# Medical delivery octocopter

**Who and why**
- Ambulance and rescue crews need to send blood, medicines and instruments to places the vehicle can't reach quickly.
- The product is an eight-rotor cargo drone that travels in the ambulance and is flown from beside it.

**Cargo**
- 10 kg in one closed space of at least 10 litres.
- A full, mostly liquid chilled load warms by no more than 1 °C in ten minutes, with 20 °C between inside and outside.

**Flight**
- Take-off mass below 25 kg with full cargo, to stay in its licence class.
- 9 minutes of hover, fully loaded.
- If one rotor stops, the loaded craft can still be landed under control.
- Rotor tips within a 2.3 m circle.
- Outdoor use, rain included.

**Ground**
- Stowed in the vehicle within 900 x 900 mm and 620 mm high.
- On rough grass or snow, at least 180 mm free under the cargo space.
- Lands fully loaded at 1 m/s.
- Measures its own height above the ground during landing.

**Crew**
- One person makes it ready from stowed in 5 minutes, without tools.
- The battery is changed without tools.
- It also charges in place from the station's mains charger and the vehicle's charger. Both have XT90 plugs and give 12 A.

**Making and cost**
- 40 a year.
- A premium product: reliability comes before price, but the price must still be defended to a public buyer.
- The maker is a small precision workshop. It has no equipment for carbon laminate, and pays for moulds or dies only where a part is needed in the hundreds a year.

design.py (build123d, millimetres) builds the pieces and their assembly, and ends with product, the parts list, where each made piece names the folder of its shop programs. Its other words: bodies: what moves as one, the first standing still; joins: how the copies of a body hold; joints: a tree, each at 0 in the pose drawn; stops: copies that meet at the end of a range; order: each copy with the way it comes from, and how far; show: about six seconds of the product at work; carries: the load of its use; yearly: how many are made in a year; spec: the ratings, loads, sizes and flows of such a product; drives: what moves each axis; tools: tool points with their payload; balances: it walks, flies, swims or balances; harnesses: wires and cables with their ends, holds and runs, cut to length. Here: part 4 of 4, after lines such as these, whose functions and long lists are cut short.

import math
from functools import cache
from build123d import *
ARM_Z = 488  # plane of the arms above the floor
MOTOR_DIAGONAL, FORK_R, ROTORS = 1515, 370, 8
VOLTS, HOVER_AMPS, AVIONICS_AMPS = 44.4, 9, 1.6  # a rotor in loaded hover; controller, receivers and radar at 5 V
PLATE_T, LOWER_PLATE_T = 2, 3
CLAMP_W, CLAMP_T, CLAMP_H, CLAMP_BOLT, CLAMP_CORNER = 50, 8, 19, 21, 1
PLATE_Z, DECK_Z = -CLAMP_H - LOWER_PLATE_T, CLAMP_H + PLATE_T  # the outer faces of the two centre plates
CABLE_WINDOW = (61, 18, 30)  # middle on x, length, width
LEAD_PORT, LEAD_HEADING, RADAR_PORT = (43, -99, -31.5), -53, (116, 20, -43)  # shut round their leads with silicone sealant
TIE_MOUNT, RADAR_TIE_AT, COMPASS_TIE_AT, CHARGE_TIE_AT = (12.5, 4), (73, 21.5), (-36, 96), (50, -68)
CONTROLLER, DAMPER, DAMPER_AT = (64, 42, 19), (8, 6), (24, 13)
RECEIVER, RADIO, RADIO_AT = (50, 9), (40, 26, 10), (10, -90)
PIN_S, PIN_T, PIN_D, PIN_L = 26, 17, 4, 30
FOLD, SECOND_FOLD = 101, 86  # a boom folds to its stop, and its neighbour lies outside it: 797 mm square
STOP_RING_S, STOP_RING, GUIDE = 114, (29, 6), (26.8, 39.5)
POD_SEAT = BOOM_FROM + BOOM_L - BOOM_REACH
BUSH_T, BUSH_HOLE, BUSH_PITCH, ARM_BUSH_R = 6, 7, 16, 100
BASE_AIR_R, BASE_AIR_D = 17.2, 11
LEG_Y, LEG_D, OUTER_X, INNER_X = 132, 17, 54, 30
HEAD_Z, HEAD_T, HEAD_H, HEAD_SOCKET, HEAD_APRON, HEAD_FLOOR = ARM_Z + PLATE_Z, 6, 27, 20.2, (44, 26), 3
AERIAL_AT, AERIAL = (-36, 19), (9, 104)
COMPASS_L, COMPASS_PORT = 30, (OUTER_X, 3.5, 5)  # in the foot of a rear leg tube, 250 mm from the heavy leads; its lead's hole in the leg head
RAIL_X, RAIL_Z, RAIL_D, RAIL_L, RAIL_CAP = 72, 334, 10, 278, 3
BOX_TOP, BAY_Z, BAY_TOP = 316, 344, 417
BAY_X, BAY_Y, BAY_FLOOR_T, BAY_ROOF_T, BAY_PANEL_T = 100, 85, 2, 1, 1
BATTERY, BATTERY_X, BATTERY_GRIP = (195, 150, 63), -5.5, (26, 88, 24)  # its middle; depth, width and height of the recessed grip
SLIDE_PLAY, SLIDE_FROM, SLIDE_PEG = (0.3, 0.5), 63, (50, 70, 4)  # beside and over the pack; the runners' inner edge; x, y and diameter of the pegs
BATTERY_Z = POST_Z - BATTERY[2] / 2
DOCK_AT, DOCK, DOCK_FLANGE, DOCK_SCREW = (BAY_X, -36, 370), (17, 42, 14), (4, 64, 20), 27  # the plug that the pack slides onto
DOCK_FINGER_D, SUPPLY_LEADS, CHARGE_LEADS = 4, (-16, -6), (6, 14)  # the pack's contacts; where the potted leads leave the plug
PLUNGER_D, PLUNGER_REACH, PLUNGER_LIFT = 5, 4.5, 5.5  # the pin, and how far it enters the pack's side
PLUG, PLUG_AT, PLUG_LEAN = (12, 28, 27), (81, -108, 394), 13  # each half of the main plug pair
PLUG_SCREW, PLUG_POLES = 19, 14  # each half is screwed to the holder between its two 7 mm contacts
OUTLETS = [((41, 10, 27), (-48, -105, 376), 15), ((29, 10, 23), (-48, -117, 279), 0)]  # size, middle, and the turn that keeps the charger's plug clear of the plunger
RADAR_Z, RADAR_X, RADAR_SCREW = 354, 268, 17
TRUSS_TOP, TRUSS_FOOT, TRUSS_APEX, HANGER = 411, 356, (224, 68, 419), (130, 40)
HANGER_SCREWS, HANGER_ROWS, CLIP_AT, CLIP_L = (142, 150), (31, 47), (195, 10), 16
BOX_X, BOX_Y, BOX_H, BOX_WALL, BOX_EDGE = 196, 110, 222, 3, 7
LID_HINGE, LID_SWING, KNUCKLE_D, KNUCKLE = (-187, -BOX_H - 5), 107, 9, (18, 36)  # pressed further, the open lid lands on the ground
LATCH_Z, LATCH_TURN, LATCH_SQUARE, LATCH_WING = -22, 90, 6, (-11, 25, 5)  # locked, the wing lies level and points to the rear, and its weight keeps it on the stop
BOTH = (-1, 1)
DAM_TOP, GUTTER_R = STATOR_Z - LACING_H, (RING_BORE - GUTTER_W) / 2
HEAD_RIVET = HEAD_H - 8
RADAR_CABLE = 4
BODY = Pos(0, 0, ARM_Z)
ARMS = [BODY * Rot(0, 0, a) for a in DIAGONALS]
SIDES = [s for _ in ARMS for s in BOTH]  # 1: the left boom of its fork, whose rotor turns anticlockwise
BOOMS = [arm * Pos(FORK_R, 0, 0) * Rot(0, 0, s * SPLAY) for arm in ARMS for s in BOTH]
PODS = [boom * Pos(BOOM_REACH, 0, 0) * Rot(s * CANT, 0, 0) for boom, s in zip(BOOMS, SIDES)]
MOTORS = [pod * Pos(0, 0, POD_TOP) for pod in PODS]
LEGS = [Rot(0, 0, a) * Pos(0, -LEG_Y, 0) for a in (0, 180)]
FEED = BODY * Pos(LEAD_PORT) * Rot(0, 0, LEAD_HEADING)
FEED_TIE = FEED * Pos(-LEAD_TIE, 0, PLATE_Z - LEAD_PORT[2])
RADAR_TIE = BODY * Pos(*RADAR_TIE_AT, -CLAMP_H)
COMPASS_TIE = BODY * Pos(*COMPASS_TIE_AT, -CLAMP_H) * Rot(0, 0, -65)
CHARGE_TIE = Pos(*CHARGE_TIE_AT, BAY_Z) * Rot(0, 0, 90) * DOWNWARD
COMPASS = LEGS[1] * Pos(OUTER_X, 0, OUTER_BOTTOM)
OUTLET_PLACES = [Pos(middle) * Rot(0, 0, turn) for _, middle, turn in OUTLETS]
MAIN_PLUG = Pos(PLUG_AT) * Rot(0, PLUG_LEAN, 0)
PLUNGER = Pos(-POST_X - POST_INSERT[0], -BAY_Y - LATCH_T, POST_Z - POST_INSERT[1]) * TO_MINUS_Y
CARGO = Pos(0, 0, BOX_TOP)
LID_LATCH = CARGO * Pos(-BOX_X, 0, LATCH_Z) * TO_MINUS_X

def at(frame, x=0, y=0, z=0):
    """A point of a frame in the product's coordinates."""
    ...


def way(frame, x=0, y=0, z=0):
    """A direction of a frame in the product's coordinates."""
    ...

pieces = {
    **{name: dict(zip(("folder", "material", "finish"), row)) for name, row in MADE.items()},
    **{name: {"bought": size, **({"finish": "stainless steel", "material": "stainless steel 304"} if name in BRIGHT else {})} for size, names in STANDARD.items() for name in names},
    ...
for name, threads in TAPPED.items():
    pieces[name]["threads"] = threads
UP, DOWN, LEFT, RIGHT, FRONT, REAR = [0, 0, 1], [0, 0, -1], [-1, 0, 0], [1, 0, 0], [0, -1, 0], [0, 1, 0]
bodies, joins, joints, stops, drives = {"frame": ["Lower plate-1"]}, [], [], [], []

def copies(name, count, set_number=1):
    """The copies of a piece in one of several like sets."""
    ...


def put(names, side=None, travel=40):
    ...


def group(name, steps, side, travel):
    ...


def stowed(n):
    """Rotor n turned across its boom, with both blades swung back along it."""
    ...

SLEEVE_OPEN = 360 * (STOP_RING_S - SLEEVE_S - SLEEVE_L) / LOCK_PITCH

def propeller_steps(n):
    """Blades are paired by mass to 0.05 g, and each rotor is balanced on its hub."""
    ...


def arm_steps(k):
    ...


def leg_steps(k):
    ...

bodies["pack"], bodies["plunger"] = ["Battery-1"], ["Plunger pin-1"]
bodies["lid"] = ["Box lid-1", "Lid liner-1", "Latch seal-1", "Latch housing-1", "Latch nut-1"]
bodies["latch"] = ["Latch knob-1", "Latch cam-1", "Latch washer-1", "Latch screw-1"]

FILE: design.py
joints += [
    {"name": "pack", "type": "slide", "on": "frame", "moves": "pack", "at": [0, SLIDE_PEG[1], BATTERY_Z], "axis": LEFT, "range": [0, BATTERY[0] + 20], "comes_out": True, "after": {"plunger": PLUNGER_LIFT},
     "holds_by": ["Plunger pin-1", "Battery-1"]},
    {"name": "plunger", "type": "slide", "on": "frame", "moves": "plunger", "at": at(PLUNGER, z=-10), "axis": FRONT, "range": [0, PLUNGER_LIFT], "holds_by": ["Plunger body-1", "Plunger pin-1"]},
    {"name": "lid", "type": "hinge", "on": "frame", "moves": "lid", "at": at(CARGO, LID_HINGE[0], 0, LID_HINGE[1]), "axis": FRONT, "range": [0, LID_SWING], "after": {"latch": LATCH_TURN}, "holds_by": ["Latch cam-1", "Box mouth-1"]},
    {"name": "latch", "type": "hinge", "on": "lid", "moves": "latch", "at": at(LID_LATCH, z=-8), "axis": RIGHT, "range": [0, LATCH_TURN], "holds_by": ["Latch housing-1", "Latch knob-1"]}]
stops += [{"joint": "lid", "at": LID_SWING, "between": ["Box lid-1", "Box mouth-1"]},
          *({"joint": "latch", "at": angle, "between": ["Latch knob-1", "Latch housing-1"]} for angle in (0, LATCH_TURN)),
          *({"joint": "plunger", "at": travel, "between": ["Plunger pin-1", "Plunger body-1"]} for travel in (0, PLUNGER_LIFT))]

joins += [
    *([skin, frame, "glue"] for skin in ("Box panel-1", "Box panel-2", "Box roof-1", "Box floor-1") for frame in ("Box end-1", "Box mouth-1")),
    *([panel, skin, "glue"] for panel in copies("Box panel", 2) for skin in ("Box roof-1", "Box floor-1")),
    *([f"{piece}-1", f"Box {wall}-1", "glue"] for piece, wall in (("Roof liner", "roof"), ("Floor liner", "floor"), ("End liner", "end"), ("Lid gasket", "mouth"), ("Lashing rail", "roof"))),
    *([liner, wall, "glue"] for liner in copies("Side liner", 2) for wall in ("Box roof-1", "Box floor-1")), *([f"Lid pin-{k}", "Box mouth-1", "glue"] for k in (1, 2)), ["Lid liner-1", "Box lid-1", "glue"],
    *([nut, "Box roof-1", "glue"] for nut in copies("Box nut", 4)),
    *([f"Box clamp-{k}", f"Carrier rod-{(k + 1) // 2}", "clamp"] for k in range(1, 5)),
    *([pad, "Bay roof-1", "glue"] for pad in copies("Bay mat", 2)),
    ["Post insert-1", "Bay post-1", "press"], ["Plunger insert-1", "Pack retainer-1", "press"],  # knurled, and melted in
    *([nut, "Bay roof-1", "press"] for nut in copies("Clinch nut", 2)),
    ["Compass-1", "Outer leg tube-4", "glue"], ["Tie mount-4", "Bay floor-1", "glue"],
    *([f"{level} outlet holder-1", other, "glue"] for level in ("Upper", "Lower") for other in ("Outer leg tube-1", f"{level} outlet-1")),
    *([damper, other, "glue"] for damper in copies("Damper", 4) for other in ("Lower plate-1", "Flight controller-1")),
    ["Radio-1", "Lower plate-1", "glue"], *([mount, "Lower plate-1", "glue"] for mount in copies("Tie mount", 3)), ["Satellite receiver-1", "Upper plate-1", "glue"]]

order = [
    # cargo box
    put("Box roof-1"), put(copies("Box nut", 4), DOWN), put("Lashing rail-1", UP), put("Roof liner-1", DOWN), put(copies("Side liner", 2), DOWN),
    *group("far end", [put("Box end-1"), put("End liner-1", LEFT)], RIGHT, 40),
    *group("mouth", [put("Box mouth-1"), put("Lid gasket-1", LEFT),
                     *group("lid set", [put("Box lid-1"), put("Latch seal-1", LEFT), put(["Latch housing-1", "Latch knob-1"], LEFT), put("Latch nut-1", RIGHT), put("Lid liner-1", RIGHT)], LEFT, 40),
                     put("Lid pin-1", FRONT), put("Lid pin-2", REAR), *(put(name, RIGHT) for name in bodies["latch"][1:])], LEFT, 40),
    *group("box bottom", [put("Box floor-1"), put("Floor liner-1", UP)], DOWN, 40), put("Box panel-1", FRONT, 60), put("Box panel-2", REAR, 60),
    # battery bay on its rods
    put(copies("Box clamp", 4), UP), put(copies("Carrier rod", 2), FRONT, RAIL_L),
    *group("bay", [put("Bay floor-1"), put(["Pack retainer-1", *copies("Bay post", 3)], UP), put([*copies("Post screw", 8), "Tie mount-4"], DOWN), put(["Post insert-1", "Plunger insert-1"], FRONT),
                   put(copies("Bay panel", 2), UP, 80), put(copies("Pack guide", 2), UP, 80), put(["Plunger body-1", "Plunger pin-1"], FRONT)], UP, 40),
    put(copies("Box bolt", 4), UP, 120),
    *group("roof", [put("Bay roof-1"), put("Clinch nut-1", REAR), put("Clinch nut-2", FRONT), put(copies("Bay mat", 2), DOWN)], UP, 40), put(copies("Post screw", 8, 2), UP),
    put("Socket holder-1", FRONT), put("Holder screw-1", FRONT), put("Main plug-1", FRONT), put("Plug screw-1", way(MAIN_PLUG, 1)),
    *group("outrigger", [put("Radar truss-1"), put("Radar plate-1", DOWN), put(["Cable clip-1", "Height radar-1"], DOWN), put(copies("Plate screw", 4, 3) + copies("Radar screw", 2), UP, 15),
                         *({"put": copies("Plate screw", 4, k), "path": [[0, 0, 14], [0, s * BAY_Y, 0]]} for k, s in enumerate(BOTH, 1)), put(copies("Plate nut", 12), DOWN),
                         put("Dock plug-1", LEFT), put(copies("Dock screw", 2), LEFT)], RIGHT, 40),
    put(copies("Truss screw", 4), RIGHT, 15),
    # legs
    *(step for k, side in ((1, FRONT), (2, REAR)) for step in (*group(f"leg {k}", leg_steps(k), side, 60), put([*copies("Rail screw", 2, k), f"Bay lever-{k}"], side))),
    # centre body with its arms
    *group("airframe", [
        put("Lower plate-1"), put([*copies("Board spacer", 4), "Tie mount-1"], DOWN), put(copies("Board screw", 4), UP), put("Power board-1", DOWN), put(copies("Board screw", 4, 2), DOWN),
        put([*copies("Damper", 4), "Radio-1", "Tie mount-2", "Tie mount-3"], UP), put("Flight controller-1", UP),
        *(step for k in range(1, 5) for step in group(f"arm set {k}", arm_steps(k), UP, 60)),
        put("Upper plate-1", UP), put(copies("Clamp bolt", 16), UP, 60), put(copies("Clamp nut", 16), DOWN), put("Satellite receiver-1", UP),
        *group("belly", [put("Belly cover-1"), put("Air filter-1", DOWN)], DOWN, 70), put(copies("Belly screw", 4), UP, 60)], UP, 60),
    put(copies("Leg screw", 8), UP, 60), {"put": ["Main socket-1"], "path": [[11 * v for v in way(MAIN_PLUG, z=1)], [0, -60, 0]]}, put("Plug screw-2", way(MAIN_PLUG, 1)),
    put("Top shell-1", UP, 50), put(copies("Shell screw", 2), LEFT), put(copies("Shell screw", 2, 2), RIGHT),
    # propellers, and last the battery
    *(step for n in range(1, ROTORS + 1) for step in propeller_steps(n)),
    {**put("Battery-1", LEFT, 220), "aside": {"Plunger pin-1": [0, -PLUNGER_LIFT, 0]}},
]

# ---- Wiring
# 44.4 V: the pack, fused at 150 A inside, gives 72 A in loaded hover and 145 A for seconds. It slides onto the dock plug, and drawing
#   it out leaves the whole craft dead. 10 mm2 silicone leads (75 A without end) go through the main plug, which is screwed shut and
#   parted only to take the airframe off its carrier, to the power board.
# Charging, 12 A: both outlets go to the pack's charge port, which is fused at 25 A and lets no current out, so their contacts are dead.
# Motors: each has a 25 A speed controller with current limit in its pod, fed through a 25 A fuse and an XT60 socket of the power board. Its throttle pulse comes from
#   the flight controller by way of the same board; it stops when the pulse ends, so disarming by radio stops all rotors.
#   There are no brakes or encoders: the controllers read the rotor's position from the open phase. Each lights its own lamp.
# 5 V, 3 A: from the power board's converter to the flight controller, which feeds the radio, the satellite receiver, the compass and the radar.
PHASE_AMPS, PACK_AMPS, OUTLET_AMPS = 12, ROTORS * HOVER_AMPS, 12


def terminal(piece, by, frame, point, out, row, **more):
    return {"on": piece, "by": by, "at": at(frame, *point), "out": way(frame, *out), "row": way(frame, *row), **more}


def hold(frame, point, along, **by):
    return {**by, "at": at(frame, *point), "along": way(frame, *along)}


def boom_harnesses(n):
    k, side, boom, pod, controller = (n + 1) // 2, SIDES[n - 1], BOOMS[n - 1], PODS[n - 1], f"Speed controller-{n}"
    arm, lane, in_body = ARMS[k - 1], side * BUSH_PITCH / 2, {"board": "Power board-1", "after": f"@arm set {k}", "keyed": f"marked M{n}", "fitted_in_place": True}
    mounted = f"Motor screw-{4 * n}"  # the leads hang out under the pod, where they are soldered, and go in as loops
    leads = {
        "name": f"Boom {n}", "after": mounted,
        "ends": {"power": {**in_body, "ref": f"J{n}"}, "pulse": {**in_body, "ref": f"J{ROTORS + n}"}, "supply": {"board": controller, "ref": "J1"}, "throttle": {"board": controller, "ref": "J3"}},
        "holds": {"root": hold(arm, (ARM_BUSH_R + BUSH_T / 2, lane, 0), RIGHT, by=f"Arm grommet-{k}", after=f"Arm grommet-{k}"), "tip": hold(pod, (POD_SEAT - 2 - BUSH_T / 2, 0, 0), RIGHT, by=f"Boom grommet-{n}")},
        "runs": [["power", 60, "root"], ["pulse", 60, "root"],
                 {"via": ["root", 680, at(arm, FORK_R - 20, lane), at(boom, PIN_S), at(boom, STOP_RING_S), "tip"], "cover": "braid"},
                 ["tip", 76, *(at(pod, *point) for point in ((-30, -2, -4), (-19, -10, -6), (-6, -12, -5), (0, -4, -1), (-8, 0, 1))), "supply"],
                 ["tip", 76, *(at(pod, x, y, 2) for x, y in ((-28, 5), (-14, 8), (-2, 12), (-4, 20))), "throttle"]],
        "wires": [[f"BOOM{n}>FEED", "power.2", "supply.1", "AWG14 silicone red", HOVER_AMPS], ["GND", "power.1", "supply.2", "AWG14 silicone black", HOVER_AMPS],
                  [f"PWM{n}>PWM", "pulse.1", "throttle.1", "AWG26 silicone white", 0.01], ["GND>RETURN", "pulse.2", "throttle.2", "AWG26 silicone black", 0.01]]}
    phases = {
        "name": f"Phases {n}", "after": mounted,
        "ends": {"motor": terminal(f"Winding-{n}", "lead", MOTORS[n - 1], (0, -BASE_AIR_R, DAM_TOP), DOWN, RIGHT, pitch=3), "bridge": {"board": controller, "ref": "J2"}},
        "runs": [["motor", 90, *(at(pod, x, y, 0) for x, y in ((9, -11), (22, -7), (23, 6), (15, 9))), "bridge"]],
        "wires": [[f"PHASE_{phase}", f"motor.{pin}", f"bridge.{pin}", f"AWG16 silicone {colour}", PHASE_AMPS] for pin, (phase, colour) in enumerate(zip("ABC", ("yellow", "blue", "brown")), 1)]}
    return [leads, phases]


def controller_port(pins, x, y, out):
    return terminal("Flight controller-1", f"JST GH {pins}", BODY, (x, y, DAMPER[1] - CLAMP_H + CONTROLLER[2] / 2), out, [-out[1], out[0], 0])


def patch_lead(name, after, first, second, length, cores, *points):
    """Pin to like pin between two units; each core is (net, colour, amps)."""
    return {"name": name, "after": after, "ends": {"a": first, "b": second}, "runs": [{"via": ["a", length, *points, "b"], "cover": "twisted"}],
            "wires": [[net, f"a.{pin}", f"b.{pin}", f"AWG26 silicone {colour}", amps] for pin, (net, colour, amps) in enumerate(cores, 1)]}


def serial(amps):
    return [("+5V", "red", amps), ("TX>RX", "yellow", 0.01), ("RX>TX", "green", 0.01), ("GND", "black", amps)]


def pair(net, first, second, size, amps, colour="red"):
    return [[net, f"{first}.2", f"{second}.2", f"{size} silicone {colour}", amps], ["GND", f"{first}.1", f"{second}.1", f"{size} silicone black", amps]]


def dock_leads(leads):
    return terminal("Dock plug-1", "lead", Pos(DOCK_AT), (DOCK[0] - 6, sum(leads) / 2, -DOCK[2] / 2), DOWN, FRONT, pitch=leads[1] - leads[0])


FLOOR, PORT_X, PORT_Y = Pos(0, 0, 0), CONTROLLER[0] / 2, CONTROLLER[1] / 2
RADIO_BASE = BODY * Pos(*RADIO_AT, -CLAMP_H)
RADAR_LEAD_Z = RADAR_Z - PLATE_T - RADAR_CABLE / 2
harnesses = [
    *(harness for n in range(1, ROTORS + 1) for harness in boom_harnesses(n)),
    patch_lead("Motor outputs", "Flight controller-1", controller_port(10, PORT_X, -4, RIGHT), {"board": "Power board-1", "ref": "J17"}, 40,
               [*((f"PWM{n + 1}", "white", 0.01) for n in range(ROTORS)), *[("GND", "black", 0.04)] * 2]),
    patch_lead("Controller supply", "Flight controller-1", controller_port(6, -PORT_X, 0, LEFT), {"board": "Power board-1", "ref": "J18"}, 40,
               [*[("+5V", "red", AVIONICS_AMPS / 2)] * 2, ("AMPS", "blue", 0.01), ("VOLTS", "yellow", 0.01), *[("GND", "black", AVIONICS_AMPS / 2)] * 2]),
    patch_lead("Radio link", "Flight controller-1", controller_port(4, 0, -PORT_Y, FRONT), terminal("Radio-1", "JST GH 4", RADIO_BASE, (0, RADIO[1] / 2, RADIO[2] / 2), REAR, RIGHT, keyed="labelled"), 55, serial(0.4)),
    patch_lead("Satellite link", "Satellite receiver-1", controller_port(4, 0, PORT_Y, REAR), terminal("Satellite receiver-1", "lead", BODY, (0, RECEIVER[0] / 2, DECK_Z + 4), REAR, RIGHT, pitch=1.2), 95,
               serial(0.1), at(BODY, 0, CABLE_WINDOW[0], 8), at(BODY, 0, CABLE_WINDOW[0] - 3, DECK_Z + 2)),
    {"name": "Aerial lead", "after": "@airframe",
     "ends": {"radio": terminal("Radio-1", "U.FL", RADIO_BASE, (5 - RADIO[0] / 2, -8, RADIO[2]), UP, REAR, exit=LEFT), "aerial": terminal("Aerial-1", "lead", LEGS[0], (*AERIAL_AT, HEAD_Z + 4), UP, RIGHT)},
     "runs": [["radio", 42, "aerial"]], "cables": [{"kind": "coax", "d": 1.13, "from": "radio", "to": "aerial"}]},
    {"name": "Compass lead", "after": "@airframe",
     "ends": {"compass": terminal("Compass-1", "lead", COMPASS, (0, 0, COMPASS_L), UP, RIGHT), "port": {**controller_port(4, -16, PORT_Y, REAR), "keyed": "labelled", "fitted_in_place": True}},
     "holds": {"mount": hold(COMPASS_TIE, (0, 0, TIE_MOUNT[1] + 1.7), RIGHT, tie="Tie mount-3")},
     "runs": [["compass", 324, at(LEGS[1], OUTER_X + 4.5, 0, RAIL_Z), at(LEGS[1], OUTER_X, 2, HEAD_Z - HEAD_RIVET), at(LEGS[1], *COMPASS_PORT[:2], HEAD_Z), at(LEGS[1], OUTER_X - 5, 13, HEAD_Z + 15), "mount", 80, "port"]],
     "cables": [{"kind": "4x0.08 screened cable", "d": 2.8, "from": "compass", "to": "port",
                 "cores": [[net, str(pin), str(pin), colour, 0.01] for pin, (net, colour) in enumerate((("+5V", "red"), ("SCL", "yellow"), ("SDA", "green"), ("GND", "black")), 1)]}]},
    {"name": "Radar lead", "after": "@airframe",
     "ends": {"port": controller_port(4, PORT_X, 14, RIGHT), "radar": terminal("Height radar-1", "M5 4", FLOOR, (RADAR_X - 25, 0, RADAR_LEAD_Z - 2), LEFT, REAR)},
     "holds": {"mount": hold(RADAR_TIE, (0, 0, TIE_MOUNT[1] + RADAR_CABLE / 2 + 0.2), RIGHT, tie="Tie mount-2", after="Flight controller-1"),
               "tie": hold(FLOOR, (HANGER[0] - 4.1, HANGER[1], TRUSS_TOP - 12), DOWN, tie="Radar truss-1"), "clip": hold(FLOOR, (CLIP_AT[0], 0, RADAR_LEAD_Z), RIGHT, by="Cable clip-1")},
     "runs": [["port", 42.5, "mount"],
              {"via": ["mount", 110, at(BODY, 90, RADAR_PORT[1], PLATE_Z), at(BODY, *RADAR_PORT), "tie"], "cover": "braid"},  # over the lower plate's cut edge
              ["tie", 145, [BAY_X + 13, 34, RADAR_Z + 10], [HANGER[0], 20, RADAR_Z - 9], "clip", 24.3, "radar"]],
     "cables": [{"kind": "4x0.14 cable", "d": RADAR_CABLE, "from": "port", "to": "radar", "cores": [[net, str(pin), str(pin), colour, amps] for pin, (net, colour, amps) in enumerate(serial(0.4), 1)]}]},
    {"name": "Main feed", "after": "Main socket-1",
     "ends": {"board": {"board": "Power board-1", "ref": "J19", "out": way(FEED, 1, 0, 0.6), "after": "Power board-1"}, "socket": terminal("Main socket-1", "solder", MAIN_PLUG, (0, 0, PLUG[2]), UP, FRONT, pitch=PLUG_POLES, fitted_in_place=True)},
     "holds": {"tie": hold(FEED_TIE, (0, 0, -TIE_MOUNT[1] - 6.2), RIGHT, tie="Tie mount-1", after="Power board-1")},
     "runs": [["board", 30, "tie", 93, at(FEED), [PLUG_AT[0] - 12, PLUG_AT[1] - 6, ARM_Z - 39], "socket"]], "wires": pair("PACK", "board", "socket", "10 mm2", PACK_AMPS, "orange")},
    {"name": "Battery link", "after": "Truss screw-1",
     "ends": {"plug": terminal("Main plug-1", "solder", MAIN_PLUG, (0, 0, -PLUG[2]), DOWN, FRONT, pitch=PLUG_POLES), "dock": dock_leads(SUPPLY_LEADS)},
     "runs": [{"via": ["dock", 120, [BAY_X + 8, -68, RAIL_Z], [BAY_X - 10, -103, RAIL_Z + 3], "plug"], "cover": "braid"}], "wires": pair("PACK", "dock", "plug", "10 mm2", PACK_AMPS)},
    {"name": "Charge lead", "after": "@leg 1",
     "ends": {"dock": dock_leads(CHARGE_LEADS), "joint": {"by": "splice", "at": [INNER_X - 8, PLUG_AT[1], BAY_Z - 5], "along": RIGHT},
              **{level: terminal(f"{level} outlet-1", "solder", place, (size[0] / 2, 0, 0), RIGHT, UP, pitch=11) for level, place, (size, _, _) in zip(("Upper", "Lower"), OUTLET_PLACES, OUTLETS)}},
     "holds": {"mount": hold(CHARGE_TIE, (0, 0, TIE_MOUNT[1] + 5.8), RIGHT, tie="Tie mount-4", after="Tie mount-4")},
     "runs": [["Upper", 68, "joint"], ["Lower", 90, "joint"], {"via": ["joint", 56, "mount", 115, [RAIL_X, -28, RAIL_Z - 11], "dock"], "cover": "braid"}],
     "wires": [wire for end in ("Upper", "Lower", "dock") for wire in pair("CHARGE", end, "joint", "AWG10", OUTLET_AMPS)]},
]


EACH_ROTOR = range(1, ROTORS + 1)
SHOW_TURNS = 5 * 360
product = {
    "name": "Medical delivery octocopter drone",
    "yearly": 40,
    "pieces": pieces, "bodies": bodies, "joins": joins, "joints": joints, "stops": stops, "drives": drives, "order": order, "harnesses": harnesses,
    "balances": True,  # it flies
    "tools": [{"on": "Box floor-1", "at": at(CARGO, z=BOX_WALL - BOX_H), "payload_kg": 10}],
    "carries": [{"on": ["Floor liner-1"], "newtons": 98}],
    "spec": {"grams": 14900, "volts": 44.4, "watts": 3200, "run_hours": 0.15, "rpm": 4700, "use": "outdoor"},  # the mass is an estimate from pieces and wires, with battery and without cargo
    "show": [
        {"move": {f"rotor {n}": SIDES[n - 1] * SHOW_TURNS + stowed(n)[f"rotor {n}"] for n in EACH_ROTOR}, "seconds": 3, "steady": True},
        {"move": {"latch": LATCH_TURN}, "seconds": 0.3}, {"move": {"lid": LID_SWING}, "seconds": 0.9},
        {"move": {joint: angle for n in EACH_ROTOR for joint, angle in {**stowed(n), f"sleeve {n}": SLEEVE_OPEN}.items() if "rotor" not in joint}, "seconds": 0.7},
        *({"move": {f"fold {n}": angle for n in EACH_ROTOR if SIDES[n - 1] == side}, "seconds": 0.9} for side, angle in ((1, FOLD), (-1, SECOND_FOLD))),
    ],
}
